We run roll handling under contract in battery plants, and build and repair our own vehicles. I need a driverless carrier with two lift towers that holds an electrode roll by its shaft ends. It brings a full roll, takes the spent shaft away on the same trip, and carries 1,500 kg in all. Rolls are up to 800 mm across and 1,100 mm long, on plain 76 mm steel shafts that can be held anywhere from 1,400 to 1,600 mm apart. The machines' arms take the shaft just outside the roll, 1,150 to 1,400 mm above the floor and 250 mm in front of their side frames. We can park to 30 mm and 1 degree, 50 mm off those frames. Some machines want the roll 50 mm further along its shaft.

With a roll on, it has to stay within 2,100 x 2,100 mm on the road and 1,800 mm high, and weigh no more than 2,700 kg empty. It should do 1 m/s and last an 8-hour shift, driving about half the time, on 48 V like our chargers. Floors are painted concrete with steps up to 4 mm. People walk the same aisles, so ISO 3691-4 applies, and no grease may reach the rolls. Our technicians must be able to change a battery or a drive on site with a hoist, jacks and hand tools.

We'll build about 60 a year and want each under €80,000 in parts and labour. We're a steel fabrication and machining shop. The gantry mill takes work up to 2,000 x 1,200 mm, and there's no money for moulds or press tools.

**Design reasoning**

**What the roll and the machines ask**

Each tower carries half the roll, 750 kg or 7.4 kN. One trip needs two shaft places, so each lift plate has a V notch near either end, 581 mm from its middle. Two 800 mm rolls would clear each other there. A full roll therefore always hangs off-centre and twists its tower with 7.4 kN x 0.581 m = 4.3 kN m.

The shaft centre travels from 1,096 to 1,446 mm above the floor, which leaves about 50 mm at each end for setting down and lifting clear. The cradles stand 1,491 mm apart, middle to middle, within the shafts' free length, and a 1,100 mm roll leaves the arms 150 mm at each plate.

**The last 30 mm: slides, not wheels**

The wheels could make the final correction, but a castor with 65 mm trail pushes the vehicle about as it swings round. I put two crossed slides under each tower. The cross slide moves the shaft toward the machine. Parked 50 mm off, the seat lies 868 + 50 - 250 = 668 mm from the vehicle's middle, so the slide goes out 87 mm. Parking error adds 30 and yaw 13, which makes 130 of its 150 mm. The axial slide needs 50 + 30 mm and 12 for yaw, which makes 92 of its 100 mm. Unequal cross moves correct yaw.

The cross slide lies below. In the other order, its 1,000 mm rails, hood and bellows would all move out over the side with the tower.

The cost aim shapes these axes. All four use size 35 guides and one screw set: 25 x 5 ball screw, 400 W braked servo, 5:1 gear, and the same bracket, nut housing and end support. Each gives 6 kN. The hardest stop, 1.9 m/s² on roughly 1,400 kg, asks 2.7 kN.

**Lifting without oil**

A hydraulic lift would bring oil next to the rolls, so each tower has a 40 x 10 ball screw behind bellows. With about 210 kg of carriage the screw lifts 9.4 kN, and the drive gives 16 kN. Holding takes 9.4 kN x 10 mm / 2π = 15 N m at the screw; the 5 N m brake gives 50 N m through its 10:1 gear. The screw hangs from thrust bearings at the top, so the load pulls it straight. A safety nut follows the ball nut.

Four size 45 rails guide the carriage, two on the columns' front faces and two on their outer sides. Upper and lower blocks stand 300 mm apart, so the twist becomes a 14 kN couple, shared by the blocks at each level. The columns are solid 140 x 70 mm S355 bar, with room for rail screws in two faces. The lift plate is 25.4 mm S355. TPU liners hold the shaft and let it yaw and tilt.

**Four castors carry, two sprung wheels drive**

A rigid drive wheel between castors would lose its grip over a 4 mm dip. Each drive therefore sits on a rocker, pivoted 550 mm away. Two springs of 1,470 N act 860 mm from the pivot: 2,940 x 860 / 550 = 4.6 kN. The rocker's own weight brings the wheel to about 5.7 kN, laden or empty, and 4 mm of floor changes that by 6 %.

The pivots lie only 100 mm above the floor, so a braking force along the rocker changes the wheel load by 100/550 = 0.18 of itself. At a grip of 0.6 the lighter wheel still passes 3.1 kN, more than its brake's 10 N m x 32 / 0.125 m = 2.6 kN. Both wheels brake alike, and 3,900 kg stops from 1.2 m/s in about 0.55 m. That needs a grip of 0.49, still to be measured on the painted floor.

Rolling at 2 % resistance takes 48 N m a wheel; the hub drive gives 185 N m, and 460 N m for castors that stand across. Steering on the spot scrubs with roughly 0.6 x 5.7 kN x 20 mm = 70 N m, against 230 N m from a 400 W servo, a 40:1 gear and a 110:20 ring and pinion.

At the mass limit, 4.2 t less the 1.2 t on the drive wheels leaves about 760 kg for each of four castors before any offset. With the roll at full cross reach, a front castor carries about 1,250 kg on a flat floor. I choose 2,000 kg twin-wheel castors.

**A frame that fits the mill**

One welded frame would be about 1,870 x 1,670 mm, too wide for a 1,200 mm table. Two end modules of about 1,670 x 935 mm fit. Rail pads, screw seats and bulkhead seats are milled in one set-up after welding. Two bay webs join the modules with M10 screws and dowels. Floor plates, webs and deck bearers stop short, so only milled faces meet.

**Processes for 60 a year**

- Thick S355 plates are plasma-cut; guide blocks and screw brackets bear on them in milled seats 1.5 mm deep. Ground spacers close the heights at the nuts.
- Bearing blocks and nut housings are milled steel; the motor brackets are milled 6061 aluminium.
- Pivot parts are turned. Ring gear and pinion are hobbed from C45.
- The skin is 1.9 mm DC01, laser-cut, bent, welded and powder coated.
- Odd shapes such as the pinion guard and switch wells are sintered from PA12 powder, with no mould.
- Guides, screws, servos, castors, battery, bellows and sensors are bought.

**People, power and leads**

Four laser scanners sit at the corners, one diagonal pair looking through a groove at 215 mm and the other through low notches at 95 mm. Bumper, stop buttons and switching edges run on two channels. Each channel drops its own contactor, and the spring brakes close.

The battery holds 48 V x 200 Ah = 9.6 kWh. Driving half the time at 1 m/s with a load takes about 0.5 kW on average and the electronics 0.25 kW, so a shift uses some 6 kWh.

Six energy chains lead cables to saddles, towers and carriages, with bends of at least 7.5 cable diameters. Two more roll round the steering axes, so no lead twists.

**Assembly and service**

The modules are welded, milled, painted and joined. Switchgear, rockers, castors and battery follow. Each half then gets its cross slide, axial slide and most of their bellows, the end covers, the tower, whose rails and screw are fitted on the bench, the carriage and the hood. Skin and deck come last.

The deck comes off with four screws, and the battery is hoisted out between the slide housings. The rocker's pivot pins draw out toward the wheel, with the battery in place. The tower web has a hole for a pin, not in the model yet, that holds the lift while its motor is out.

**Check against the brief**

- Payload 1,500 kg, two shaft places: met for the lifts, 9.4 of 16 kN; not shown for the castors, see below; guides at full reach and liner wear are to be tested.
- Heights and parking errors: met, with 20 mm left on the cross slides and 8 mm on the axial ones.
- Size: met, within 2,100 x 2,100 x 1,800 mm. Bare, it is 1,900 x 1,718 x 1,606 mm over display, key switch and top sensors; with an 800 mm roll on the rear pair, 1,849 mm wide.
- Mass: met, 2,400 of 2,700 kg.
- Speed: met, 1.2 m/s for 1 m/s asked.
- 8-hour shift: met on paper, 6 of 9.6 kWh, to be tested.
- 4 mm steps: the drive wheels follow them, with ±10.6 mm of swing; starting with a loaded castor against a step is to be tested. Both castors under the roll, square against one, ask 2,030 kg x 9.81 m/s² x 0.34 = 6.8 kN, all that the drive wheels grip: it takes a run-up or larger castor wheels.
- ISO 3691-4 and clean rolls: not shown. The stop functions' performance levels have to be worked out; stopping within the fields and grease past the bellows are to be tested.
- Site service: met for the battery; changing a drive with jacks and hand tools is to be tested.
- €80,000: not costed; the parts list has to be priced before release. The shared slide set, bought axes and lack of tooling serve it.

Weak spots still open:

- On a twisted floor, one castor may see 1,630 kg standing and 1,870 kg braking by estimate, close to its 2,000 kg rating. The frame's stiffness has to be worked in, or a stronger castor chosen. Above creep speed the slides must be centred.
- An 800 mm roll hangs 131 mm past the bumper, above the scan planes, so the fields must be set wider.
- No scanner sees a person on the deck. A stop by the inner field therefore holds until someone presses reset. The risk assessment must show that this is enough, or the deck needs its own presence sensor.
- The lift plates come down to 32 mm over the covers. Lifts and slides move only while all fields are clear. If the assessment finds that too little, the wings need switching edges underneath.

design.py (build123d, millimetres) builds the pieces and their assembly, and ends with product, the parts list, where each made piece names the folder of its shop programs. Its other words: bodies: what moves as one, the first standing still; joins: how the copies of a body hold; joints: a tree, each at 0 in the pose drawn; stops: copies that meet at the end of a range; couples: gears, screws, belts and cables; rolls: how it runs on the floor; springs: their two ends; cables: drawn only; order: each copy with the way it comes from, and how far; show: about six seconds of the product at work; along: threaded on before the wire is fixed; slings: cloth or cord fast to two bodies; carries: the load of its use; yearly: how many are made in a year; spec: the ratings, loads, sizes and flows of such a product; drives: what moves each axis; tools: tool points with their payload. Part 1 of 6:

FILE: design.py
"""Twin-tower roll AGV: two steered drives, two slide stacks and two lifts that carry a roll by its shaft."""

import itertools
import math
from typing import NamedTuple

from build123d import *


# Sizes hold for the right half (+x); the left half is the same, turned half round about z.
# Flat pieces lie on their own z = 0 and keep the vehicle's two other coordinates.

# ---- Stock and standards
SKIN, SHEET_3, PLATE_5, PLATE_6, PLATE_10 = 1.9, 3.04, 4.76, 6.35, 9.53
PLATE_13, PLATE_16, PLATE_19, PLATE_25 = 12.7, 15.88, 19.05, 25.4
BEND, BEND_3, BEND_5, BEND_6 = 2, 3.5, 7, 11  # inside radii in SKIN, SHEET_3, PLATE_5 and PLATE_6
FOLD = BEND + SKIN
LEAD_IN = 0.5
SEAT_TIGHT, SEAT_LOOSE, JOURNAL_TIGHT = 0.02, 0.02, 0.01  # thrust bearings' seats N7, floating seats G7, journals k5
FLOAT = 1  # room behind a floating bearing
PITCH = {3: 0.5, 4: 0.7, 5: 0.8, 6: 1, 8: 1.25, 10: 1.5, 12: 1.75, 16: 2, 20: 2.5}
CLEAR = {3: 3.4, 4: 4.5, 5: 5.5, 6: 6.6, 8: 9, 10: 11, 12: 13.5, 16: 17.5}
COUNTERBORE = {4: 8, 5: 10, 6: 11, 8: 15, 10: 18, 12: 20}
SINK = {5: 4, 8: 9, 10: 11}  # depths of counterbores
KEYS = {14: (5, 2, 2.3), 20: (6, 2.5, 2.8)}  # DIN 6885 by shaft: wide, proud of the shaft, depth in the hub
CAP_HEAD = {3: (5.5, 2.5), 4: (7, 3), 5: (8.5, 4), 6: (10, 5), 8: (13, 6), 10: (16, 8), 12: (18, 10), 16: (24, 14)}  # ISO 4762: head, key
BUTTON_HEAD = {4: (7.6, 2.2, 2.5), 5: (9.5, 2.75, 3), 6: (10.5, 3.3, 4)}  # ISO 7380: head, height, key
SUNK_HEAD = 2.24  # ISO 10642: head over thread
DOWEL, DOWEL_LENGTH = 10, 30  # ISO 2338
DOWEL_SLOT, DOWEL_SLOT_R = (13, 10.02), 4.5  # the second dowel of a pair goes into a slot
SEAT, SEAT_R, SEAT_ROOM = 1.5, 7, 3  # guides and screws bear on milled seats: depth, corner, room round what stands there

# ---- White body
BODY_X, BODY_Y, BODY_R = 940, 840, 40
SKIRT_Z, DECK_Z, SKIRT_LIP, PANEL_LIP = 61, 450, 20, 45
GROOVE_Z0, GROOVE_Z1, GROOVE_DEPTH, GROOVE_END = 190, 250, 85, 140
CORNER_LEG, LONG_GAP, SIDE_GAP = 450, 5, 1.5
SEAM_X, SEAM_Y = BODY_X - CORNER_LEG, BODY_Y - CORNER_LEG
SEAM_SCREW, SEAM_ZS = 16, (95, 280, 394)
NOTCH_LEG, NOTCH_Z, NOTCH_WALL = 210, 120, ((204, 7), (125, 52))
BUMPER_Z0, BUMPER_Z1, BUMPER_PROUD, BUMPER_WIDTH, BUMPER_GAP = 38, 60, 10, 25, 8
SCANNER_IN, SCAN_Z, LOW_SCAN_Z, SCANNER_ROOM = 70, 215, 95, 52
SCANNER_BASE, SCANNER_SCREWS, SCANNER_ACROSS, SCANNER_LEG = 85, (-25, 15), (-22, 22), 115
LAMP, LAMP_FROM, LAMP_Z = (208, 35), 215, 416
SONAR_FROM, SONAR_Z, SONAR_MID, SONAR_D = 350, 335, 202, 18
CAMERA, CAMERA_Z, CAMERA_STUDS = (88, 24), 419, 54
WELL, WELL_FROM, WELL_Z, WELL_DEPTH, WELL_WALL, WELL_STUDS = (112, 76), 212, 335, 24, 3, 68
PANEL_HOLE = 22  # IEC 60947 control devices
SPEAKER, SPEAKER_FROM, SPEAKER_Z = (136, 37), 182, 337
LINK, LINK_AT = (100, 48), (-55, 135)
DISPLAY, DISPLAY_AT, DISPLAY_SCREWS = (205, 174, 22), (-202, 362), (85, 65)
KEY_AT = (384, 313)
RESET_AT = (150, 330)  # in the rear panel
ISOLATOR, ISOLATOR_AT = (76, 56, 50), (-150, 330)  # in a well of the rear panel
INLET, INLET_BODY, INLET_SCREWS = (76, 4), (50, 55), 30  # a socket for charging by hand, in the rear skirt
CHARGER, CHARGER_Z, CHARGER_SCREWS = (190, 78, 12), 122, (84, 0)
STRIP, STRIP_Z, STRIP_SCREWS = (158, 24, 5), 19, (-62, -16, 62)
NUT_6, WASHER_6, LUG = 5.2, (14, 1.5), (14, 2, 22)  # a charging lead's lug: wide, thick, high
SLEEVE = (12, 14)  # between strip and lug, so that only metal bears the contact's pressure
SLEEVE_PROUD = SLEEVE[1] - CHARGER[2]
GROOVE_SLOT, GROOVE_SLOT_FROM, GROOVE_SLOT_Z = (130, 12), 350, 209
BACK_SLOT, FLOOR_SLOT, LEAD_SLOT = (-287, 217, 46, 14), (340, 58, 110, 36), (-170, 45, 110, 24)  # in the front groove's back, floor and ceiling
SEAM_HOLE, SEAM_HOLE_FROM = 6, 428
DECK_X, DECK_SCREWS, DECK_TOP = 328, (170, 705), DECK_Z + SHEET_3
ANTENNA_AT, ANTENNA_D, ANTENNA_DEEP = (-100, -660), 34, 10

# ---- Slide housings
HOUSING_X, HOUSING_LOW, HOUSING_Z = 332, DECK_Z + 4, 610
HOOD_Y, COVER_Y = 428, 668
HOOD_OPEN_X, HOOD_OPEN_Y, HOOD_OPEN_Z = 575, 395, 554
HOOD_SCREW_YS, HOOD_SCREW_Z = (-360, -180, 0, 180, 360), 508
STIFFENER, HOOD_STIFFENER, LID_STIFFENER = (30, 15, 2), 816, 590  # under the covers' free edges
SHEAR_EDGE, SHEAR_TOP, SHEAR_ROOM = (16, 770, 8), HOOD_OPEN_Z + 1, 10  # a switching edge, proud of the rim, with free room before its nose
PIT_X, PIT_PLEAT, PIT_FRAME, PIT_WALL = 788, 8, 1.5, (150, 65)  # the floor and walls of the room that a tower leaves behind it
PILLARS, PILLAR_D = ((356, 735), (916, 735), (636, 818)), 20
PLEAT, DEEP_PLEAT, PLEAT_WALL, CUFF = 12, 18, 2, 12
PLEATS = {"cross": 18, "axial": 10, "pit": 18, "tower": 30, "foot": 13}  # each bellows has a fifth more cloth than its longest reach
TOP_CUFF, CUFF_BAR = 64, (25, 720, 5)

# ---- Towers and lift plates
TOWER_X, TOWER_Y, TOWER_Z = 700, 390, 1600
LIFT_STROKE, CROSS_STROKE, AXIAL_STROKE = 350, 300, 200
TRIP, OVER = 2, 5  # past each end of a stroke: to the limit sensor, and to the buffers
PLATE_Y, PLATE_Z0, PLATE_Z1, PLATE_TOP = 742, 642, 1076, 1128
PLATE_STEP, PLATE_STEP_Z = 7, 756
PLATE_BACK = TOWER_X + PLATE_25
NOTCH_Y, VEE_Z, VEE_RELIEF = 581, 1031, 16
WINDOW, WINDOW_Z = (124, 100), 875
SLIT, SLIT_Y = (12, 46), 696
COLUMN_Y, LIFT_BLOCK_ZS, SIDE_RAIL_X = 265, (736, 1036), 852
SPARE_HOLE_ZS, TIP_HOLE_Y, TIP_HOLE_ZS = (810, 886, 962), 706, (805, 935)
WING_WAY = (782, 18, 18)  # notches for the leads to a wing: height, deep, high
CHEEK_X, CHEEK_SCREW_ZS = 897, tuple(673 + 85 * k for k in range(6))
PANEL_Z0, PANEL_BEND, PANEL_SCREW_ZS = 557, 8, (690, 975, 1260, 1545)
PULL, PULL_LIP, PULL_Y, PULL_Z = (96, 46), (14, 17), 163, 1391  # the lip stands out so far, and is so high
CAP_SCREW_XS, CAP_SCREW_Y, CAP_FRAME_SCREWS = (812, 905), 20, ((754, 267), (752, 335))
CAP_EAR, TOP_SENSOR_X, TOP_SENSOR_SCREWS, TOP_LEAD_X = (90, 32), 751, 30, 785
BOX, BOX_Y, BOX_EYE, BOX_EYE_Z = (306, 155, 165), 589, 54, 760
BOX_SCREW_Z, BOX_SCREW_XS, BOX_MOUNT_SCREWS = 693, (42, 112), 110
CAMERA_EAR, DOCK_SCREWS = 5.5, 42
BOX_FLOOR = 125  # the floor stops short of the lift plate
CRADLE, CRADLE_SCREWS, CRADLE_DOWELS = (160, 60, 40), (66, 13), 46
LINER, LINER_SCREWS, ROLL_SHAFT = (44, 39, 8), (28, 57), 76  # the shaft bears between the screws
SHAFT_Z = VEE_Z + math.sqrt(2) * (LINER[2] + ROLL_SHAFT / 2)
SHAFT_SENSOR, SHAFT_GAP = (12, 55), 4  # in the root of each cradle
NOTCH_SENSOR, NOTCH_SENSOR_AT, NOTCH_SENSOR_SCREWS = (44, 50, 52), (712, 1040), 14
EDGE_SENSOR, EDGE_SENSOR_AT, EDGE_SENSOR_SCREWS, EDGE_LIP = (72, 52, 45), (706, 651), (16, 14), (10, 5)
EDGE_LEAD_Z, SENSOR_FOOT = 653, 16
PLINTH_X, PLINTH_W, PLINTH_R = TOWER_X - 3, 15, 6  # the plinth is a soft switching edge: 27 lie between steel and steel at the buffers
PLINTH_TOP = PLATE_Z0 - OVER - 1


class Guide(NamedTuple):
    """A profile rail and its block, to the HG series' sizes."""
    rail_w: float
    rail_h: float
    pitch: float
    sink: float
    height: float
    block_w: float
    block_l: float
    body_l: float  # of the steel between the end caps
    across: float
    along: float
    m: int
    block_m: int
    thread: float


GUIDE_35 = Guide(rail_w=34, rail_h=29, pitch=80, sink=12, height=55, block_w=70, block_l=112, body_l=80,  # HGH35CA
                 across=50, along=50, m=8, block_m=8, thread=12)
GUIDE_45 = Guide(rail_w=45, rail_h=38, pitch=105, sink=17, height=70, block_w=86, block_l=171, body_l=128.8,  # HGH45HA
                 across=60, along=80, m=12, block_m=10, thread=17)
CROSS_RAIL, AXIAL_RAIL, LIFT_RAIL, LIFT_RAIL_Z = 1000, 520, 880, 1070


class Gearmotor(NamedTuple):
    """A servo with its planetary gear: z = 0 is the flange, the shaft points to +z."""
    flange: float
    pilot: float
    bolts: float
    m: int
    shaft: float
    shaft_l: float
    gear_d: float
    gear_l: float
    motor: float
    length: float
    angled: bool = False  # its socket looks to the back


SLIDE_MOTOR = Gearmotor(flange=62, pilot=40, bolts=70, m=5, shaft=14, shaft_l=32, gear_d=58, gear_l=50, motor=60, length=170, angled=True)
LIFT_MOTOR = Gearmotor(flange=90, pilot=60, bolts=100, m=6, shaft=20, shaft_l=40, gear_d=84, gear_l=100, motor=86, length=275)
STEER_MOTOR = LIFT_MOTOR._replace(shaft_l=51, gear_l=90, motor=60, length=215)
MOTOR_FLANGE, PLUG_D, PLUG_L = 8, 22, 16


class ScrewSet(NamedTuple):
    """A ball screw with its brackets: z runs from the motor's flange along the screw, y from the bed to the moving plate."""
    motor: Gearmotor
    d: float
    lead: float
    height: float  # of the axis over the bed
    top: float  # of the brackets over the axis
    width: float
    wall: float
    pocket: tuple
    bracket: float
    bolt: int
    bolt_x: float
    bolt_zs: tuple
    sink: float
    buffer: tuple  # across, high, stud, offset
    nut: tuple  # body, length, flange, flange thickness, flats, bolt circle, bolt
    housing: float
    near: tuple  # bearing at the motor: bore, outside, width
    far: tuple
    support: float
    coupling: tuple


SLIDE = ScrewSet(
    SLIDE_MOTOR, d=25, lead=5, height=35, top=31, width=100, wall=10, pocket=(44, 50), bracket=92,
    bolt=8, bolt_x=40, bolt_zs=(20, 68), sink=28, buffer=(16, 20, 6, 41), nut=(40, 50, 62, 10, 48, 51, 6),
    housing=40, near=(20, 47, 28), far=(17, 40, 12), support=24, coupling=(34, 36))
LIFT = ScrewSet(
    LIFT_MOTOR, d=40, lead=10, height=60, top=46, width=140, wall=15, pocket=(62, 62), bracket=100,
    bolt=10, bolt_x=56, bolt_zs=(22, 62), sink=60, buffer=(28, 45, 8, 56), nut=(63, 93, 93, 18, 70, 78, 8),
    housing=60, near=(30, 72, 19), far=(30, 72, 38), support=66, coupling=(55, 54))
POCKET_R, SUPPORT_TOP, SUPPORT_BOLT_X, HEAD_BOLT_ZS = 9, 23, 29, (30, 52)
HOUSING_GAP, HOUSING_SINK, SAFETY_NUT, LOCKNUT = 10, 67, 20, {20: (32, 8), 30: (45, 10)}
LIMIT, SERVICE_PIN = (14, 32, 8), (52, 18)
NUT_SPACER = {"Cross": 3, "Axial": 9, "Lift": 3}  # between nut housing and carriage, ground to the measured gap

# ---- Slide stack, from the tower down
PAD_W, CROSS_PAD, AXIAL_PAD = 50, 20, 25
BASE_TOP, BASE_X, BASE_Y = 588, (522, 930), 385
BASE_Z = BASE_TOP - PLATE_25
SADDLE_TOP = BASE_Z + 2 * SEAT - NUT_SPACER["Axial"] - 2 * SLIDE.height
SADDLE_Z, SADDLE_Y, SADDLE_SINK = SADDLE_TOP - PLATE_19, HOOD_Y - CUFF - SHEET_3, 3.5
BED_TOP = SADDLE_Z + 2 * SEAT - NUT_SPACER["Cross"] - 2 * SLIDE.height
BED_Z, BED_IN = BED_TOP - PLATE_13, 10
CROSS_RAIL_XS, CROSS_RAIL_Z, CROSS_BLOCK_Y = (380, 810), SADDLE_Z + SEAT - GUIDE_35.height, 260
AXIAL_RAIL_X, AXIAL_RAIL_Y, AXIAL_RAIL_Z, AXIAL_BLOCK_XS = 650, 340, BASE_Z + SEAT - GUIDE_35.height, (570, 730)
HOOD_BAR, HOOD_BAR_YS, HOOD_CHEEK_XS = (12, 30, 760), (-270, -90, 90, 270), (400, 636, 872)
HOOD_BAR_XS = (HOUSING_X + SKIN + HOOD_BAR[0] / 2, BODY_X - SKIN - HOOD_BAR[0] / 2)
CROSS_FRAME = Plane((720, -187, BED_TOP - SEAT + SLIDE.height), (-1, 0, 0), (0, 1, 0)).location
AXIAL_FRAME = Plane((518, 0, SADDLE_TOP - SEAT + SLIDE.height), (0, 1, 0), (1, 0, 0)).location
SADDLE_WAY, TOWER_WAY = (643, -182), (755, -140)  # cable ways
SADDLE_WINDOWS = ((*SADDLE_WAY, 44, 130), (560, 185, 180, 200), (715, 215, 90, 140), (850, 135, 110, 130), (410, 135, 90, 140),
                  (410, -120, 90, 130), (540, -150, 110, 140), (850, -130, 110, 120), (745, -115, 60, 80))
BASE_WINDOWS = ((*TOWER_WAY, 60, 80), (805, 160, 120, 150), (630, -190, 130, 180), (630, 150, 130, 260), (850, -170, 70, 170))
FOOT_WINDOWS = ((770, -140, 80, 80), (785, 70, 100, 240))  # the lift motor drops into the second to leave its coupling
BED_WAYS = ((680, -770, 80, 56), (680, 770, 80, 56), (880, -570, 64, 190), (880, 570, 64, 190), (855, -55, 32, 32))
JIG = {  # holes by which a plate is held on the mill; each has its mirror image, where the plate has
    "Bed": ((300, 300), (880, 350), (700, 560)), "Saddle": ((480, 392), (800, 392)), "Tower base": ((545, 220), (660, 340)),
    "Rocker plate": ((180, -90), (170, 370)), "Rocker lug": ((55, 310), (55, 400), (195, 480)), "Turning plate": ((-60, 20), (60, 20)),
    "Tower foot": ((724, 100), (770, 370), (885, 370), (915, 90))}

# ---- Tower frame
COLUMN, RAIL_SINK, HOIST_THREAD = (140, 70), 2, 16
PLATE_SEAT_X = PLATE_BACK - SEAT
COLUMN_X = PLATE_SEAT_X + GUIDE_45.height - RAIL_SINK
COLUMN_BACK = COLUMN_X + COLUMN[0]
FACING = 2  # what is milled off a face after welding
FOOT, FOOT_Y, FOOT_Z = PLATE_19 - FACING, TOWER_Y - SKIN, BASE_TOP - SEAT
FOOT_RELIEF = 2  # behind the plinth, where the panel's lips pass the foot's cut edges
FOOT_TOP, CAP_Z = FOOT_Z + FOOT, TOWER_Z - PLATE_5
SIDE_RAIL_Y = COLUMN_Y + COLUMN[1] / 2 - RAIL_SINK
CHEEK_SEAT_Y = SIDE_RAIL_Y + GUIDE_45.height
CHEEK_Y = CHEEK_SEAT_Y - SEAT
CORNER_BAR, CORNER_BAR_ZS, CORNER_BAR_PITCH, PLATE_SLOT = (40, 120), (708, 1040), 19, 12
FOOT_BOLTS, FOOT_DOWEL = ((750, 336), (912, 345), (897, 150)), (855, 345)  # no rail stands over a bolt
FOOT_DOWEL_DEPTHS, BASE_SINK = (13, 20.5), 10  # in the foot and in the base; the base's counterbores reach under the foot's seat
LIFT_FRAME = Plane((PLATE_SEAT_X + NUT_SPACER["Lift"] + LIFT.height, 0, 900), (0, 1, 0), (0, 0, 1)).location
WEB_X = LIFT_FRAME.position.X + LIFT.height - SEAT
WEB_WINDOWS = ((0, 762, 380, 250), (-64, 1080, 64, 80), (64, 1080, 64, 80), (30, 1260, 280, 200), (160, 1020, 70, 200))
WEB_JIG = (200, (905, 1500))

# ---- Chassis frame: two welded end modules, bolted together by two bay webs
POST = (100, 65, 7)  # EN 10056 angle
END_WEB_X, SIDE_WEB_Y = BODY_X - SKIN - POST[0] - PLATE_10, BODY_Y - SKIN - POST[0] - PLATE_10  # inner faces
WEB_SHORT = 69  # each web ends so far short of the corner
FLOOR_Z, FLOOR_IN = 46, 5
MODULE_GAP = 2  # floor plates, bay webs and deck bearers stop so far short: only milled faces meet, and dowels locate them
FLOOR_TOP = FLOOR_Z + PLATE_6
DRIVE_X = 540
BAY = END_WEB_X - DRIVE_X  # half the wheel bay
BULKHEAD_X = DRIVE_X - BAY - PLATE_10
LOW_POST, HIGH_POST = (65, 125), (265, 404)
CORNER_WEB_IN = math.sqrt(2) * (POST[0] + SKIN + PLATE_10 + WEB_SHORT / 2 - SCANNER_IN) - PLATE_10  # its face, behind the scanner's axis
BEARER = (40, 10)
BAY_FLANGE, BAY_FLANGE_ZS, BAY_BOLT_ZS, BAY_DOWEL_ZS = (42, 18), (100, DECK_Z - BEARER[1]), (120, 180, 240, 300, 360), (150, 330)
BAY_FACE_X, BAY_BOLT_Y, BULKHEAD_JIG = BULKHEAD_X + SEAT, SIDE_WEB_Y - BAY_FLANGE[0] / 2, (630, (120, 340))
BEAM, VENT = (120, 6), 4.5
HOIST_BOSS, HOIST_AT = (50, 45, 20), (570, 733)  # under the end covers, for M20 eye bolts to hoist, lash or tow by
JACK_PAD, JACK_AT = (60, 13), (260, 720)
BULKHEAD_WAYS, WAY, GROMMET = ((-385, 361), (-565, 422), (565, 422)), (130, 32), 2
BAY_WEB_WAYS, WEB_WAY = ((-150, 330), (0, 128), (150, 330)), (110, 70)
SIDE_WEB_WINDOW, CASTOR_NOTCH = (365, 200, 130, 220), (276, 182)
END_WEB_WINDOWS = ((-470, 200, 150, 220), (-285, 190, 140, 200), (0, 190, 340, 200), (295, 200, 170, 220))  # service openings to the wheels
BED_WINDOWS = ((555, 400, 210, 330), (540, -335, 140, 390), (440, -665, 120, 90), (440, 665, 120, 90),
               (890, -200, 50, 220), (890, 200, 50, 220), (305, -620, 70, 170), (305, 620, 70, 170))
FAN_AT, FAN, FAN_DEEP, FAN_SCREWS, FAN_GUARD = (150, 200), 120, 25, 52.5, 2
FAN_SLOT, FAN_SLOTS = 10, (72, 102, 110, 102, 72)  # too narrow for a finger

# ---- Running gear, about the steering axis
# Four castors carry the vehicle. Springs press each drive wheel down with 5.7 kN, laden or not, and 4 mm of floor change that by 6 %.
# The rockers' pivots lie low and far off, so that a force along y changes its wheel's load by only 0.18 of itself. At a grip of 0.6 the
#   lighter wheel passes 3.1 kN, more than its brake gives (2.6 kN): both brake alike, and the vehicle stops straight.
# A castor that stands across the way swings round at 0.21 of its grip: laden, 3.4 kN for all four, where the drive wheels pass 6.8.
# A full roll at full reach on a twisted floor puts 1630 kg on one castor, and 1870 kg while braking.
WHEEL_D, WHEEL_W, WHEEL_DISC, WHEEL_BOLTS = 250, 80, 14, 95
HUB_D, HUB_FLANGE, HUB_BOLTS, HUB_MOTOR, HUB_END = 140, (186, 12), 166, 132, 255
LEG_Y, LEG_R = 45, 97
TURN_Z, TURN_R, SPIGOT, SPIGOT_PLAY = 262, 125, 2, 0.06
HUB_WAY, STEER_WAY, STEER_WAY_D = (0, 81.5, 40, 16), (48, -60), 26
SLEW_D, SLEW_SPLIT, SLEW_BORE, SLEW_H, SLEW_STEP, SLEW_BOLTS = 280, 238, 190, 40, 5, (214, 259)
SLEW_Z = TURN_Z + PLATE_19 - SPIGOT
MODULE, RING_TEETH, PINION_TEETH, BACKLASH = 3, 110, 20, 0.15
RING_W, RING_BOLTS, RING_SEAT, PINION_W, PINION_HUB = 30, 301, 340, 24, (44, 13)
RING_Z = SLEW_Z + SLEW_H - RING_W
SET_SCREW = (0, PINION_HUB[0] / 2, -4.5)
GUARD_GAP, GUARD_WALL, GUARD_FOOT, GUARD_SCREWS = 3, 2.5, 8, (18, 41)
STEER_X, NOSE = MODULE * (RING_TEETH + PINION_TEETH) / 2, STEER_MOTOR.flange / 2 + 3
STEER_RANGE, STEER_STOP, STEER_STOP_ARM, ROCK = 125, 52, 230, 1.1  # the steering works to 120 degrees, and takes its zero from a stop
ROCKER_Z = SLEW_Z + SLEW_H - SEAT
ROCKER_TOP, ROCKER_W, ROCKER_BORE, ROCKER_ROOT = ROCKER_Z + PLATE_19, 404, SLEW_BORE, -262
HORN_XS, HORN_YS = (150, 270), (240, 430)  # the plate forks into two horns, which take the lugs
PIVOT_Y, PIVOT_Z, PIVOT_BOLTS, PIVOT_PILOT = 550, 100, 78, 52
PIVOT_RIM, PIVOT_BOSS, PIVOT_SPIGOT, PIVOT_BORE = (95, 8), (62, 24), 5, 42  # the bearing's housing, on the web
PIN_FLANGE, PIN_BOLTS, PIN_PILOT, PIN_LENGTH, PIN_PLAY, PILOT_PLAY = (84, 6), 66, 45, 46, 0.02, 0.05
BALL_JOINT, BALL_JOINT_RING, BALL_JOINT_SPHERE = (30, 47, 22), 18, 40.7  # ISO 12240 GE30: the two pivots needn't be in line
LUG_GAP, SHIM, END_PLAY = 29, (42, 1.5), 0.15  # DIN 988 shims, picked at assembly, take up the weldments' scatter
PIN_SHOULDER = PLATE_19 + LUG_GAP - PIVOT_BOSS[1] - (BALL_JOINT[2] - BALL_JOINT_RING) / 2 - SHIM[1] - END_PLAY
LUG_X = BAY - LUG_GAP  # outer face
LUG_DROP, LUG_NOSE, LUG_YS, LUG_BOLT_YS = ROCKER_Z - PIVOT_Z, 46, (250, 420), (270, 310, 360, 400)
TIE, TIE_AT = (80, 5), (432, 192)  # a square tube between the lugs
STOP_PIN_D, STOP_PIN_X, STOP_PIN_Y, DROOP_HOLE, DROOP_WASHER = 20, 165, -228, 36, 56
SPRING_X, SPRING_Y, SPRING_PILOT = 110, -310, (48, 12)
SPRING_WIRE, SPRING_D, SPRING_COILS, SPRING_FREE, SPRING_FITTED = 8, 68, 11, 254, 170  # 17.5 N/mm, 1470 N
SPRING_Z, SPRING_BAR, TONGUE = BED_Z - SPRING_FITTED, (296, 72), 62
ROD_X, ROD_LENGTH, NUT_12 = 40, 260, (18, 10.8)
CASTOR_X, CASTOR_Y, CASTOR_ROOM, SHELF = 605, 655, 158, (490, 570)
CASTOR_H, CASTOR_D, CASTOR_W, CASTOR_GAP, CASTOR_TRAIL = 200, 150, 60, 10, 65
CASTOR_CROWN = (1.5, 3)  # a tread falls so much to its rounded edge
CASTOR_PLATE, CASTOR_BOLTS = (190, 140, 10), (78, 54)

# ---- Middle bay
BATTERY, BATTERY_SCREWS, BATTERY_EAR = (420, 500, 260), (170, 266), 5
BATTERY_TOP, BATTERY_EYE, BATTERY_EYE_Y = FLOOR_TOP + SHEET_3 + BATTERY[2], (60, 10, 26), 150  # lifting eyes: across, thick, hole
BATTERY_PLUG, BATTERY_PLUG_AT, BATTERY_PLUG_SCREWS, BATTERY_SOCKET, POLE_X = (110, 60, 40), (140, 212), 45, (70, 36, 14), 22
DUCT, DUCT_WALL, DUCT_LIP, DUCT_Z, DUCT_SCREWS = (520, 100, 25), 2, 30, 150, (-220, 0, 220)  # on both bulkheads: no lead crosses the battery
GEAR_PANEL, GEAR_PANEL_Y, SPACER, SPACER_AT = (460, 380), -490, 25, (214, 174)
GEAR_Z = FLOOR_TOP + SPACER + PLATE_6
EAR, EAR_T = 14, 3
GEAR = {  # switchgear with a mounting ear at each end: size, then its places on the panel
    "Traction drive": ((60, 150, 170), [(170, -410)]),
    "Servo drive": ((36, 150, 150), [(110, -410), (64, -410), (18, -410), (-28, -410)]),
    "Power distributor": ((70, 110, 50), [(-105, -410)]),
}
CONTROL_GEAR = {
    "Navigation computer": ((140, 100, 70), [(120, -590)]),
    "Safety controller": ((80, 100, 110), [(-10, -590)]),
    "Wireless client": ((40, 90, 90), [(-190, -410)]),
}
POWER_GEAR = {
    "Contactor": ((50, 70, 80), [(-75, -590), (-10, -590)]),
    "Charge contactor": ((50, 70, 80), [(55, -590)]),
    "Charge fuse": ((30, 70, 40), [(102, -590)]),
    "Main fuse": ((36, 90, 45), [(-185, -590)]),
    "Control fuse": ((24, 50, 35), [(-135, -620)]),
    "Precharge unit": ((40, 90, 45), [(-190, -410)]),
    "Converter": ((80, 120, 65), [(165, -585)]),
}
BOARD, BOARD_AT, BOARD_HOLES, BOARD_SPACER = (140, 90, 1.6), (-135, -590), (65, 40), 10
BOARD_PLUGS = {"supply": (-46, -35), "logic": (-46, 35), "main A": (-6, 35), "main B": (20, 35), "charge": (46, 35), "stops": (16, -35)}
PLUG_HIGH = 10.2
HUB_BOX = (30, 90, 24)  # field block
BED_HUB, SADDLE_HUB, TOWER_HUB, PLATE_HUB, CAMERA_SWITCH = (780, 650), (720, -235), (-170, 1330), (-130, 1060), (130, 1060)
STATION, STATION_Z = (60, 150, 40), 300
STATION_FRAME = Plane((0, -SIDE_WEB_Y, STATION_Z), (0, 0, 1), (0, 1, 0)).location
SWITCH, SWITCH_AT = (60, 110, 40), (-150, 200)
SWITCH_FRAME = Plane((SWITCH_AT[0], -SIDE_WEB_Y, SWITCH_AT[1]), (0, 0, 1), (0, 1, 0)).location


class Chain(NamedTuple):
    """An energy chain about the centre of its bend: the legs run to -y, the fixed one at -x; z lies across it."""
    frame: Location
    radius: float  # 7.5 diameters of its thickest cable
    section: tuple  # thick, wide
    legs: tuple  # fixed, moving
    cables: tuple  # diameter, z


# ---- Energy chains; those of the slides lie on their sides, the cross chain midway between the weldments that pass it
CHAIN_WALL, CHAIN_SPARE, CLAMP_L, CLAMP_INSERTS = 4, 4, 22, (7, 11.5)
CROSS_LEG, AXIAL_LEG = ((stroke + 2 * OVER) / 4 + CHAIN_SPARE for stroke in (CROSS_STROKE, AXIAL_STROKE))
CHAINS = {  # cables, from below: axial motor, lift motor, tower hub, cameras, saddle hub
    "Cross": Chain(Pos(538, -90 + CROSS_LEG, (BED_TOP + SADDLE_Z) / 2), 105, (26, 62), (CROSS_LEG, CROSS_LEG),
                   ((9, -21), (14, -8), (7, 4), (5.5, 12.5), (6, 21))),
    "Axial": Chain(Pos(576 - AXIAL_LEG, -171, SADDLE_TOP + 36) * Rot(0, 0, 90), 105, (26, 44), (AXIAL_LEG, AXIAL_LEG),
                   ((14, -10), (7, 3), (5.5, 12))),
    "Lift": Chain(Plane(((PLATE_BACK + WEB_X) / 2, -175, 968), (-1, 0, 0), (0, -1, 0)).location, 41.5, (20, 28),
                  (LIFT_STROKE / 2 + OVER + CHAIN_SPARE, OVER + CHAIN_SPARE), ((5.5, -4.5), (5.5, 4.5))),
}
CLAMPS = {  # the chains' end brackets: chain, leg, and the place and normal of the face that it stands on
    "Bed clamp": ("Cross", 0, BED_TOP, (0, 0, 1)), "Hanging clamp": ("Cross", 1, SADDLE_Z, (0, 0, -1)),
    "Saddle clamp": ("Axial", 0, SADDLE_TOP, (0, 0, 1)), "Base clamp": ("Axial", 1, BASE_Z, (0, 0, -1)),
    "Plate clamp": ("Lift", 1, PLATE_BACK, (1, 0, 0)), "Web clamp": ("Lift", 0, WEB_X, (-1, 0, 0)),
}
EARED_CLAMPS = ("Bed clamp", "Saddle clamp", "Plate clamp")  # the others are screwed from behind their plates

# ---- The steering's energy chain, about the steering axis
# It lies on its side on the rocker, bent back on itself: the fixed leg against a fence, the moving leg round a drum that turns with the
# wheel. The bend rolls a quarter of the steering angle, so that from stop to stop 31 to 219 degrees are wound on, and nothing is twisted.
COIL_BEND, COIL_SECTION, COIL_CLAMP, COIL_CLAMP_SCREWS = 67.5, (26, 34), 30, 8
COIL_RADII, COIL_ENDS, COIL_TURN = (3 * COIL_BEND, COIL_BEND), (125, 215), 90  # the fixed and the moving leg; the bend's angle at 0
COIL_Z = ROCKER_TOP + 0.5 + COIL_SECTION[1] / 2
COIL_WALL = (3, 30)  # of drum and fence
DRUM_D, DRUM_T, DRUM_COLUMN, DRUM_SCREWS, DRUM_NOTCH, DRUM_WRAP = ROCKER_BORE - 6, 6, 56, 28, 25, 225
FENCE_R, FENCE_ENDS, FENCE_FOOT = COIL_RADII[0] + COIL_SECTION[0] / 2 + 0.5, (52, 123), (17, 4)

X, Y, Z = Vector(1, 0, 0), Vector(0, 1, 0), Vector(0, 0, 1)
STANDS, HANGS = (Align.CENTER, Align.CENTER, Align.MIN), (Align.CENTER, Align.CENTER, Align.MAX)


# ---------------------------------------------------------------- Patterns and features
def both(half, middle=0):
    return (middle - half, middle + half)


def grid(xs, ys, zs=0):
    """Every point that the given coordinates make; each is a number or several."""
    return list(itertools.product(*(v if isinstance(v, (tuple, list)) else (v,) for v in (xs, ys, zs))))


def ring(d, count, z=0, start=45, centre=(0, 0)):
    turns = [math.radians(start + 360 * k / count) for k in range(count)]
    return [(centre[0] + d / 2 * math.cos(a), centre[1] + d / 2 * math.sin(a), z) for a in turns]


def paired(points, z=0):
    """The points and their mirror images in y."""
    return [(x, side * y, z) for x, y in points for side in (-1, 1)]


def level(points, z):
    return [(p[0], p[1], z) for p in points]


def seen(points, frame, piece=Location()):
    """Points of one frame in the coordinates of a piece."""
    return [tuple((piece.inverse() * frame * Pos(*p)).position) for p in points]


def spots(points, way):
    return [Plane(origin=p, z_dir=way).location for p in points]


def span(x0, x1, y0, y1, radius=0, mode=Mode.ADD):
    with Locations(((x0 + x1) / 2, (y0 + y1) / 2)):
        if radius:
            RectangleRounded(abs(x1 - x0), abs(y1 - y0), radius, mode=mode)
        else:
            Rectangle(abs(x1 - x0), abs(y1 - y0), mode=mode)


def windows(rows, radius=12):
    for x, y, wide, high in rows:
        span(*both(wide / 2, x), *both(high / 2, y), min(radius, high / 2 - 1), Mode.SUBTRACT)


def block(xs, ys, zs, mode=Mode.ADD):
    with Locations((sum(xs) / 2, sum(ys) / 2, sum(zs) / 2)):
        Box(*(abs(b - a) for a, b in (xs, ys, zs)), mode=mode)


def rod(d, z0, z1, at=(0, 0), mode=Mode.ADD):
    with Locations((*at, min(z0, z1))):
        Cylinder(d / 2, abs(z1 - z0), align=STANDS, mode=mode)


def drill(points, way, d, depth):
    """Holes whose mouths lie at the points and face that way."""
    with Locations(*spots(points, way)):
        Cylinder(d / 2, depth, align=HANGS, mode=Mode.SUBTRACT)


def tap(points, way, m, depth):
    """Blind threads, with the core drilled two pitches deeper."""
    drill(points, way, m, depth)
    drill(points, way, round(m - PITCH[m] + 0.01, 1), depth + 2 * PITCH[m])


def counterbore(points, way, m, sink, depth):
    drill(points, way, CLEAR[m], depth)
    drill(points, way, COUNTERBORE[m], sink)


def countersink(points, way, d, head, depth):
    drill(points, way, d, depth)
    with Locations(*spots(points, way)):
        Cone(d / 2, head / 2, (head - d) / 2, align=HANGS, mode=Mode.SUBTRACT)


def seat(z, way, d, depth):
    """A bore on the z axis, with a lead-in."""
    countersink([(0, 0, z)], way, d, d + 2 * LEAD_IN, depth)


def recess(rows, z, depth, radius=SEAT_R, face=Plane.XY):
    """Milled pockets, each by its middle and its two sizes, that start at z and go so far along it."""
    for x, y, *size in rows:
        extrude(face * Pos(x, y, z) * rounded(size, radius), depth, dir=face.z_dir, mode=Mode.SUBTRACT)


def dowel_slots(points, way, along, depth):
    for p in points:
        extrude(Plane(p, along, way) * rounded(DOWEL_SLOT, DOWEL_SLOT_R), depth, dir=-way, mode=Mode.SUBTRACT)


def dowel_pair(points, way, depth):
    """A reamed hole, and a slot that points at it."""
    drill(points[:1], way, DOWEL, depth)
    dowel_slots(points[1:], way, Vector(*points[1]) - Vector(*points[0]), depth)


def jig_holes(points, thickness):
    drill(level(points, thickness), Z, CLEAR[6], thickness)


def corners(sketch, points):
    return [min(sketch.vertices(), key=lambda v: math.dist((v.X, v.Y), p)) for p in points]


def outline(points, radii=()):
    """A polygon, with a radius at the corners whose numbers are given."""
    with BuildSketch() as shape:
        with BuildLine():
            Polyline(*points, close=True)
        make_face()
        for radius, numbers in radii:
            fillet(corners(shape, [points[k] for k in numbers]), radius)
    face = shape.face()
    return Sketch([face if face.normal_at().Z > 0 else -face])


def rounded(size, radius):
    x, y = size[0] / 2, size[1] / 2
    return outline([(-x, -y), (x, -y), (x, y), (-x, y)], [(radius, range(4))])


def folded(path, t, r):
    """The section of a bent sheet: one face follows the path, the metal lies to its left."""
    ways = [(Vector(*b) - Vector(*a)).normalized() for a, b in zip(path, path[1:])]
    lefts = [Z.cross(w) for w in ways]
    shifts = [lefts[0], *((a + b) / (1 + a.dot(b)) for a, b in zip(lefts, lefts[1:])), lefts[-1]]
    points = [*path, *((x + s.X * t, y + s.Y * t) for (x, y), s in reversed(list(zip(path, shifts))))]
    outer = [k if ways[k - 1].cross(ways[k]).Z > 0 else len(points) - 1 - k for k in range(1, len(ways))]
    return outline(points, [(r, [len(points) - 1 - k for k in outer]), (r + t, outer)])


def flange(a, b, height, t=SKIN, r=BEND, wider=0):
    """A flange bent up from the edge a to b of a blank that lies to its left; past the bend it may be wider."""
    along = Vector(*b) - Vector(*a)
    plane = Plane(origin=a, x_dir=along.cross(Z), z_dir=-along)
    extrude(plane * folded([(-t, 0), (r + t, 0), (r + t, height)], t, r), along.length, dir=along.normalized())
    if wider:
        with Locations(plane):
            block((r, r + t), (r + t + 1, height), (wider, -along.length - wider))


def turned(points):
    """A body of revolution about z from its (radius, z) corners."""
    revolve(Plane.XZ * outline(points), Axis.Z)


def key(d, z0, z1):
    """A parallel key on the +x side of a shaft."""
    block((0, d / 2 + KEYS[d][1]), both(KEYS[d][0] / 2 - 0.01), (z0, z1))


def keyway(d, z0, z1):
    block((0, d / 2 + KEYS[d][2]), both(KEYS[d][0] / 2), (z0, z1), Mode.SUBTRACT)


def gear_outline(teeth):
    """Involute teeth of 20 degrees; one stands on +x."""
    pitch, angle = MODULE * teeth / 2, math.radians(20)
    base, tip, root = pitch * math.cos(angle), pitch + MODULE, pitch - 1.25 * MODULE
    involute = lambda r: math.tan(a := math.acos(min(base / r, 1))) - a
    half = lambda r: (math.pi * MODULE / 2 - BACKLASH) / (2 * pitch) + involute(pitch) - involute(r)
    point = lambda r, a: (r * math.cos(a), r * math.sin(a))
    start = max(base, root)
    radii = [start + (tip - start) * f for f in (0, 0.15, 0.4, 0.7, 1)]
    edges = []
    for k in range(teeth):
        mid, step = 2 * math.pi * k / teeth, 2 * math.pi / teeth
        for side in (-1, 1):
            edges.append(Edge.make_spline([Vector(*point(r, mid + side * half(r))) for r in radii]))
            if start > root:
                edges.append(Edge.make_line(point(root, mid + side * half(start)), point(start, mid + side * half(start))))
        edges.append(Edge.make_three_point_arc(*(point(tip, mid + side * half(tip)) for side in (-1, 0, 1))))
        edges.append(Edge.make_three_point_arc(*(point(root, mid + a) for a in (half(start), step / 2, step - half(start)))))
    return Face(Wire(edges))


def rail_holes(guide, length):
    count = int((length - 40) // guide.pitch) + 1
    return [guide.pitch * (k - (count - 1) / 2) for k in range(count)]


def low_stop(s):
    """Where the nut housing's near face meets its buffer."""
    return s.bracket + s.buffer[1]


def support_z(s, stroke):
    return low_stop(s) + stroke + 2 * OVER + s.housing + s.buffer[1]


def housing_z(s, stroke):
    """The nut housing's near face: slides stand in the middle of their stroke, lifts at the bottom."""
    return low_stop(s) + OVER + (0 if s is LIFT else stroke / 2)


def bracket_bolts(s, y):
    return grid(both(s.bolt_x), y, s.bolt_zs)


def support_bolts(s, y, z=0):
    return grid(both(s.bolt_x), y, [z + v for v in HEAD_BOLT_ZS]) if s is LIFT else grid(both(SUPPORT_BOLT_X), y, z + s.support / 2)


def housing_bolts(s, y, z=0):
    return grid(both(s.bolt_x), y, both(s.housing / 4, z + s.housing / 2))


def lift_dowels(y, z):
    return grid(both(LIFT.bolt_x - 22), y, z)


def limit_spots(s, stroke):
    """The sensors lie across the stroke, and switch between its ends and the buffers. On a slide, the nut's flange meets the far one."""
    start, ahead = low_stop(s) + OVER, 0 if s is LIFT else s.nut[3]
    return grid(0, -s.height, (start - TRIP, start + stroke + s.housing + ahead + TRIP))


def seat_between(a, b):
    return ((a[0] + b[0]) / 2, (a[1] + b[1]) / 2, abs(b[0] - a[0]), abs(b[1] - a[1]))


def screw_seats(s, stroke, frame, piece=Location()):
    """Each takes a bracket and a limit sensor; a bracket without dowels is pushed against the wall at its +x side."""
    (*_, near), (*_, far) = limit_spots(s, stroke)
    half, past = s.width / 2, LIMIT[0] / 2 + SEAT_ROOM
    ends = [(-half - SEAT_ROOM, 0, -SEAT_R), (half, 0, near + past), (-half - SEAT_ROOM, 0, far - past),
            (half + SEAT_ROOM * (s is LIFT), 0, support_z(s, stroke) + s.support + SEAT_R)]
    ends = seen(ends, frame, piece)
    return [seat_between(*ends[:2]), seat_between(*ends[2:])]


def nut_seat(s, stroke, frame, piece=Location()):
    half, z = s.width / 2 + SEAT_ROOM, housing_z(s, stroke)
    return seat_between(*seen([(-half, 0, z - SEAT_ROOM), (half, 0, z + s.housing + SEAT_ROOM)], frame, piece))


def block_seats(guide, xs, ys, along_x=False):
    size = (guide.block_w + 2 * SEAT_ROOM, math.ceil(guide.body_l) + 2 * SEAT_ROOM)
    return [(x, y, *size[:: -1 if along_x else 1]) for x, y, _ in grid(xs, ys)]


def bed_threads(s, stroke, frame, piece, thickness):
    """The tapped holes that a screw set asks of the plate under it."""
    bolts = bracket_bolts(s, -s.height) + support_bolts(s, -s.height, support_z(s, stroke))
    drill(level(seen(bolts, frame, piece), thickness), Z, s.bolt, thickness)
    drill(level(seen(limit_spots(s, stroke), frame, piece), thickness), Z, 4, thickness)


def ears(size, at, z=0):
    return grid(at[0], both(size[1] / 2 + EAR / 2, at[1]), z)


def leg_end(kind, leg, past=0, z=0):
    """A point on a chain's leg, so far past its last link."""
    chain = CHAINS[kind]
    return seen([(both(chain.radius)[leg], -chain.legs[leg] - past, z)], chain.frame)[0]


def clamp_place(name):
    """On the face that the clamp stands on, with x along the cables; and their height over it."""
    kind, leg, face, normal = CLAMPS[name]
    middle, normal = Vector(*leg_end(kind, leg, CLAMP_L / 2)), Vector(*normal)
    height = middle.dot(normal) - face * sum(normal)
    return Plane(middle - normal * height, middle - Vector(*leg_end(kind, leg)), normal).location, height


def clamp_size(name):
    kind = CLAMPS[name][0]
    across, high = CHAINS[kind].section[:: -1 if kind == "Lift" else 1]
    return (CLAMP_L, across, clamp_place(name)[1] + high / 2)


def clamp_thread(name):
    """How deep a clamp's inserts go; they end under the cables."""
    return min(CLAMP_INSERTS[1], round(2 * clamp_place(name)[1] - clamp_size(name)[2] + CHAIN_WALL, 1))


def clamp_screws(name, z=0, piece=Location()):
    points = ears(clamp_size(name), (0, 0), z) if name in EARED_CLAMPS else grid(0, both(CLAMP_INSERTS[0]), z)
    return seen(points, clamp_place(name)[0], piece)


def upright(x):
    """The place of a plate that stands across x, from x outward."""
    return Plane.YZ.offset(x).location


def lengthwise(y):
    """The place of a plate that stands across y, from y toward the front."""
    return Plane.XZ.offset(-y).location


# ---------------------------------------------------------------- Chassis frame
def make_floor_plate():
    x, y = BODY_X - FLOOR_IN, BODY_Y - FLOOR_IN
    near, far, side, cut = DRIVE_X - BAY, END_WEB_X, SIDE_WEB_Y, WEB_SHORT
    with BuildPart() as plate:
        with BuildSketch():
            add(outline([(MODULE_GAP, -y), (x, -y), (x, y), (MODULE_GAP, y)], [(BODY_R - FLOOR_IN, (1, 2))]))
            add(outline([(near, -side), (far - cut, -side), (far, cut - side), (far, side - cut), (far - cut, side), (near, side)], [(6, range(6))]),
                mode=Mode.SUBTRACT)
            with Locations(*paired([(CASTOR_X, CASTOR_Y)])):
                Circle(CASTOR_ROOM, mode=Mode.SUBTRACT)
        extrude(amount=PLATE_6)
        drill(paired([BATTERY_SCREWS], PLATE_6), Z, 6, PLATE_6)
        drill(paired([(SPACER_AT[0], v) for v in both(SPACER_AT[1], GEAR_PANEL_Y)], PLATE_6), Z, 6, PLATE_6)
    return plate.part


def make_side_web():
    with BuildPart() as web:
        with BuildSketch():
            span(BULKHEAD_X + SEAT_ROOM, END_WEB_X - WEB_SHORT, FLOOR_TOP, BED_Z)
            windows([SIDE_WEB_WINDOW, (CASTOR_X, 0, CASTOR_NOTCH[0], 2 * CASTOR_NOTCH[1])], 20)
        extrude(amount=PLATE_10)
    return web.part


def make_bay_web():
    with BuildPart() as web:
        with BuildSketch():
            span(*both(BULKHEAD_X - MODULE_GAP), FLOOR_TOP + MODULE_GAP, BED_Z)
            windows([(*at, *WEB_WAY) for at in BAY_WEB_WAYS])
            windows([(FAN_AT[0], FAN_AT[1] + 2 * FAN_SLOT * k, long, FAN_SLOT) for k, long in enumerate(FAN_SLOTS, -2)])
        extrude(amount=PLATE_10)
        drill(grid(both(FAN_SCREWS, FAN_AT[0]), both(FAN_SCREWS, FAN_AT[1]), PLATE_10), Z, 4, PLATE_10)
        for size, (x, z) in ((STATION, (0, STATION_Z)), (SWITCH, SWITCH_AT)):
            drill(grid(both(size[1] / 2 + EAR / 2, x), z, PLATE_10), Z, 5, PLATE_10)
    return web.part


def make_bay_flange():
    """x = 0 is the face that is milled after welding."""
    wide, thick = BAY_FLANGE
    with BuildPart() as bar:
        block((-thick, 0), both(wide / 2), BAY_FLANGE_ZS)
        drill(grid(0, 0, BAY_BOLT_ZS), X, 10, thick)
        drill(grid(0, 0, BAY_DOWEL_ZS), X, DOWEL, thick)
    return bar.part


def pivot_holes():
    drill([(PIVOT_Y, PIVOT_Z, PLATE_10)], Z, PIVOT_PILOT, PLATE_10)
    drill(ring(PIVOT_BOLTS, 4, PLATE_10, centre=(PIVOT_Y, PIVOT_Z)), Z, 8, PLATE_10)


def make_end_web():
    with BuildPart() as web:
        with BuildSketch():
            span(*both(SIDE_WEB_Y - WEB_SHORT), FLOOR_TOP, BED_Z)
            windows(END_WEB_WINDOWS, 30)
        extrude(amount=PLATE_10)
        pivot_holes()
    return web.part


def bulkhead_seats():
    """For the bay flanges; each runs out at the top and at the end."""
    corner, past = (SIDE_WEB_Y - BAY_FLANGE[0] - SEAT_ROOM, BAY_FLANGE_ZS[0] - SEAT_ROOM), SEAT_R + 1
    return [seat_between((side * corner[0], corner[1]), (side * (SIDE_WEB_Y + past), DECK_Z + past)) for side in (-1, 1)]


def bulkhead_jig():
    return grid(both(BULKHEAD_JIG[0]), BULKHEAD_JIG[1])


def make_bulkhead():
    with BuildPart() as web:
        with BuildSketch():
            span(*both(SIDE_WEB_Y), FLOOR_TOP, DECK_Z)
            windows([(*at, *WAY) for at in BULKHEAD_WAYS])
        extrude(amount=PLATE_10)
        recess(bulkhead_seats(), 0, SEAT)
        jig_holes(bulkhead_jig(), PLATE_10)
        pivot_holes()
        drill(grid(both(BAY_BOLT_Y), BAY_BOLT_ZS, PLATE_10), Z, CLEAR[10], PLATE_10)
        for y in both(BAY_BOLT_Y):
            dowel_pair(grid(y, BAY_DOWEL_ZS), -Z, PLATE_10)
        drill(grid(DUCT_SCREWS, DUCT_Z), -Z, 5, PLATE_10)
    return web.part


def make_corner_web():
    with BuildPart() as web:
        with BuildSketch():
            span(*both(WEB_SHORT / math.sqrt(2)), FLOOR_TOP, BED_Z)
        extrude(amount=PLATE_10)
        drill(grid(SCANNER_ACROSS, (SCAN_Z - SCANNER_LEG, LOW_SCAN_Z + SCANNER_LEG), PLATE_10), Z, 6, PLATE_10)
    return web.part


def bed_seats():
    return screw_seats(SLIDE, CROSS_STROKE, CROSS_FRAME)

def make_bed():
    x, y, half = BODY_X - BED_IN, BODY_Y - BED_IN, POST[1] / 2 + 1
    with BuildPart() as bed:
        with BuildSketch():
            add(outline([(DRIVE_X - BAY, -y), (x, -y), (x, y), (DRIVE_X - BAY, y)], [(BODY_R - BED_IN, (1, 2))]))
            for side in (-1, 1):  # the panel posts rise through these notches
                span(*both(half, SEAM_X), side * (SIDE_WEB_Y + PLATE_10 - 1), side * y, mode=Mode.SUBTRACT)
                span(END_WEB_X + PLATE_10 - 1, x, *both(half, side * SEAM_Y), mode=Mode.SUBTRACT)
            windows([*BED_WAYS, *BED_WINDOWS], 15)
        extrude(amount=PLATE_13)
        recess(bed_seats(), PLATE_13, -SEAT)
        jig_holes(paired(JIG["Bed"]), PLATE_13)
        bed_threads(SLIDE, CROSS_STROKE, CROSS_FRAME, Location(), PLATE_13)
        drill([p for at in paired([BED_HUB]) for p in ears(HUB_BOX, at, PLATE_13)], Z, 5, PLATE_13)
        drill(level(clamp_screws("Bed clamp"), PLATE_13), Z, 5, PLATE_13)
        drill(paired(PILLARS, PLATE_13), Z, CLEAR[8], PLATE_13)  # the welding jig centres the pillars on these
    return bed.part


def hollow_section(wide, high, wall, length):
    with BuildPart() as tube:
        with BuildSketch():
            RectangleRounded(wide, high, 2 * wall)
            RectangleRounded(wide - 2 * wall, high - 2 * wall, wall, mode=Mode.SUBTRACT)
        extrude(amount=length)
    return tube.part


def panel_post(z0, z1):
    """Origin at the angle's corner; the short leg lies behind a seam of the skin."""
    deep, wide, wall = POST
    with BuildPart() as post:
        extrude(outline([(0, 0), (deep, 0), (deep, wall), (wall, wall), (wall, wide), (0, wide)]), z1 - z0)
        drill(grid(0, both(SEAM_SCREW, wide / 2), [z - z0 for z in SEAM_ZS if z0 < z < z1]), -X, 6, wall)
    return post.part


def make_low_post():
    return panel_post(*LOW_POST)


def make_high_post():
    return panel_post(*HIGH_POST)


def make_castor_pedestal():
    """It stands between shelf and bed; both its ends are welded shut."""
    length = BED_Z - CASTOR_H - PLATE_16
    with BuildPart() as beam:
        add(hollow_section(BEAM[0], BEAM[0], BEAM[1], length))
        drill([(BEAM[0] / 2, 0, length / 2)], X, VENT, BEAM[1])
    return beam.part


def castor_bolts(z):
    return grid(both(CASTOR_BOLTS[0]), both(CASTOR_BOLTS[1]), z)


def make_castor_seat():
    """A shelf in the corner between side web and end web."""
    (x, y), cut = SHELF, WEB_SHORT + 15
    with BuildPart() as plate:
        extrude(outline([(x, y), (END_WEB_X, y), (END_WEB_X, SIDE_WEB_Y - cut), (END_WEB_X - cut, SIDE_WEB_Y), (x, SIDE_WEB_Y)], [(20, (0,))]),
                PLATE_16)
        drill(seen(castor_bolts(PLATE_16), Pos(CASTOR_X, CASTOR_Y)), Z, 12, PLATE_16)
    return plate.part


def round_bar(d, length, m=0, depth=0):
    """It may be tapped from its top."""
    with BuildPart() as bar:
        rod(d, 0, length)
        if m:
            tap([(0, 0, length)], Z, m, depth)
    return bar.part


def make_hoist_boss():
    return round_bar(*HOIST_BOSS, 32)


def make_jack_pad():
    return round_bar(*JACK_PAD)


def make_deck_bearer():
    with BuildPart() as bar:
        block(both(BULKHEAD_X - MODULE_GAP), both(BEARER[0] / 2), (-BEARER[1], 0))
        drill(grid(both(DECK_SCREWS[0]), 0), Z, 4, BEARER[1])
    return bar.part


def make_cover_pillar():
    return round_bar(PILLAR_D, HOUSING_Z - SKIN - BED_TOP, 6, 14)


def pad_rebate(length):
    """It leaves a shoulder, against which the rail is pushed."""
    return [seat_between((-length / 2 - 2 * SEAT_R, -PAD_W / 2 - SEAT_ROOM), (length / 2 + 2 * SEAT_R, GUIDE_35.rail_w / 2))]


def rail_pad(length, high, rail_z):
    with BuildPart() as pad:
        block(both(length / 2), both(PAD_W / 2), (0, high))
        recess(pad_rebate(length), high, rail_z - high)
        drill(grid(rail_holes(GUIDE_35, length), 0, high), Z, GUIDE_35.m, high)
    return pad.part


def make_cross_pad():
    return rail_pad(CROSS_RAIL, CROSS_PAD, CROSS_RAIL_Z - BED_TOP)


def make_axial_pad():
    return rail_pad(AXIAL_RAIL, AXIAL_PAD, AXIAL_RAIL_Z - SADDLE_TOP)


# ---------------------------------------------------------------- Rocker and steered drive
def lug_bolts(z):
    return grid(both(LUG_X - PLATE_19 / 2), LUG_BOLT_YS, z)


def steering_stops(z):
    """The turning plate's nose meets one at each end of its range."""
    x, y, _ = seen([(STEER_STOP_ARM, NOSE + STOP_PIN_D / 2, 0)], Rot(0, 0, STEER_RANGE))[0]
    return paired([(x, y)], z)


def spring_rods(z):
    return grid(both(ROD_X), SPRING_Y, z)


def coil_end(leg):
    """At the last link of the steering chain's fixed or moving leg: x points off the axis, y out of the chain."""
    return Rot(0, 0, COIL_ENDS[leg]) * Pos(COIL_RADII[leg], 0, COIL_Z)


def coil_clamp_screws(leg, z):
    return level(seen(grid(0, both(COIL_CLAMP_SCREWS, COIL_CLAMP / 2)), coil_end(leg)), z)


def fence_screws(z):
    first, last = FENCE_ENDS
    return [ring(2 * (FENCE_R + (COIL_WALL[0] + FENCE_FOOT[0]) / 2), 1, z, angle)[0] for angle in (first + 4, (first + last) / 2, last - 4)]


def make_rocker_plate():
    """Nothing is welded to it, so that the slewing ring's seat stays flat. The chain slides over the sunk heads of the ring's screws."""
    side, (inner, outer), (fork, tip) = ROCKER_W / 2, HORN_XS, HORN_YS
    half = [(TONGUE, SPRING_Y - 25), (TONGUE, ROCKER_ROOT), (side, ROCKER_ROOT), (side, 150), (outer, fork), (outer, tip), (inner, tip), (inner, fork)]
    with BuildPart() as plate:
        with BuildSketch():
            add(outline([*half, *((-x, y) for x, y in reversed(half))], [(15, range(2 * len(half)))]))
            Circle(ROCKER_BORE / 2, mode=Mode.SUBTRACT)
        extrude(amount=PLATE_19)
        rod(RING_SEAT, 0, SEAT, mode=Mode.SUBTRACT)
        counterbore(ring(SLEW_BOLTS[1], 6, PLATE_19, 0) + ring(RING_BOLTS, 6, PLATE_19, 30), Z, 8, SINK[8], PLATE_19)
        drill([*lug_bolts(PLATE_19), *steering_stops(PLATE_19), (STOP_PIN_X, STOP_PIN_Y, PLATE_19)], Z, CLEAR[10], PLATE_19)
        drill([(-STOP_PIN_X, STOP_PIN_Y, PLATE_19)], Z, DROOP_HOLE, PLATE_19)
        drill(spring_rods(PLATE_19), Z, 12, PLATE_19)
        tap(coil_clamp_screws(0, PLATE_19), Z, 4, 13)
        tap(fence_screws(PLATE_19), Z, 5, 10)
        jig_holes(rocker_jig(), PLATE_19)
    return plate.part


def rocker_jig():
    return [(side * x, y, 0) for x, y in JIG["Rocker plate"] for side in (-1, 1)]


def pin_bolts(z):
    return ring(PIN_BOLTS, 4, z, centre=(LUG_DROP, PIVOT_Y))


def lug_jig():
    return level(JIG["Rocker lug"], 0)


def make_rocker_lug():
    """x runs down from the milled edge that meets the rocker plate. Two lugs are welded to the tie, then milled and bored in line."""
    (near, far), low, back = LUG_YS, LUG_DROP + LUG_NOSE, PIVOT_Y + LUG_NOSE
    knee = (ROCKER_Z - TIE_AT[1] + TIE[0] / 2 + 14, TIE_AT[0] - TIE[0] / 2 - 14)
    edge = [(0, near), (0, far), (20, far), (LUG_DROP - 25, back), (low, back), (low, PIVOT_Y - 30), knee, (35, near)]
    with BuildPart() as lug:
        extrude(outline(edge, [(15, (2,)), (30, range(3, 8))]), PLATE_19)
        drill([(LUG_DROP, PIVOT_Y, PLATE_19)], Z, PIN_PILOT, PLATE_19)
        drill(pin_bolts(PLATE_19), Z, 8, PLATE_19)
        tap(grid(0, LUG_BOLT_YS, PLATE_19 / 2), -X, 10, 19)
        jig_holes(lug_jig(), PLATE_19)
    return lug.part


def make_rocker_tie():
    """It takes a wheel's side force from the lugs; both its ends are welded shut."""
    length = 2 * (LUG_X - PLATE_19)
    with BuildPart() as tube:
        add(hollow_section(TIE[0], TIE[0], TIE[1], length))
        drill([(TIE[0] / 2, 0, length / 2)], X, VENT, TIE[1])
    return tube.part


def make_pivot_housing():
    """z = 0 lies on the web, and its spigot in the web's bore."""
    (rim, thick), (boss, length), pilot = PIVOT_RIM, PIVOT_BOSS, (PIVOT_PILOT - PILOT_PLAY) / 2
    with BuildPart() as housing:
        turned([(PIVOT_BORE / 2, -PIVOT_SPIGOT), (pilot - LEAD_IN, -PIVOT_SPIGOT), (pilot, LEAD_IN - PIVOT_SPIGOT), (pilot, 0), (rim / 2, 0),
                (rim / 2, thick), (boss / 2, thick), (boss / 2, length), (PIVOT_BORE / 2, length)])
        seat(length, Z, BALL_JOINT[1] - SEAT_TIGHT, BALL_JOINT_RING)
        drill(ring(PIVOT_BOLTS, 4, thick), Z, CLEAR[8], thick)
    return housing.part


def make_pivot_pin():
    """It goes through its lug from the wheel's side, and draws out that way."""
    r, pilot, rim, thick = (BALL_JOINT[0] - PIN_PLAY) / 2, (PIN_PILOT - PILOT_PLAY) / 2, PIN_FLANGE[0] / 2, PIN_FLANGE[1]
    with BuildPart() as pin:
        turned([(0, -thick), (rim, -thick), (rim, 0), (pilot, 0), (pilot, PIN_SHOULDER - LEAD_IN), (pilot - LEAD_IN, PIN_SHOULDER),
                (r, PIN_SHOULDER), (r, PIN_LENGTH - 1), (r - 1, PIN_LENGTH), (0, PIN_LENGTH)])
        drill(ring(PIN_BOLTS, 4), Z, CLEAR[8], thick)
    return pin.part


def stop_length():
    """The pin on the rocker meets the bed at the top of the swing."""
    tilt = math.radians(ROCK)
    top = (BED_Z - PIVOT_Z - (PIVOT_Y - STOP_PIN_Y + STOP_PIN_D / 2) * math.sin(tilt)) / math.cos(tilt) + PIVOT_Z
    return round(top - ROCKER_TOP - 0.05, 1)


def droop_length():
    """The pin under the bed passes through the rocker, which comes down on its washer at the bottom of the swing."""
    tilt = math.radians(ROCK)
    low = PIVOT_Z + LUG_DROP / math.cos(tilt) - (PIVOT_Y - STOP_PIN_Y + DROOP_WASHER / 2) * math.tan(tilt)
    return round(BED_Z - low + 0.05, 1)


def make_stop_pin():
    return round_bar(STOP_PIN_D, stop_length(), 10, 19)


def make_droop_pin():
    return round_bar(STOP_PIN_D, droop_length(), 10, 19)


def make_droop_washer():
    with BuildPart() as washer:
        rod(DROOP_WASHER, 0, PLATE_6)
        drill([(0, 0, PLATE_6)], Z, CLEAR[10], PLATE_6)
    return washer.part


def make_steering_stop():
    return round_bar(STOP_PIN_D, STEER_STOP, 10, 19)


def make_drive_spring():
    with BuildPart() as spring:
        rod(SPRING_D, 0, SPRING_FITTED)
        rod(SPRING_D - 2 * SPRING_WIRE, 0, SPRING_FITTED, mode=Mode.SUBTRACT)
    return spring.part


def make_spring_pilot():
    return round_bar(*SPRING_PILOT)
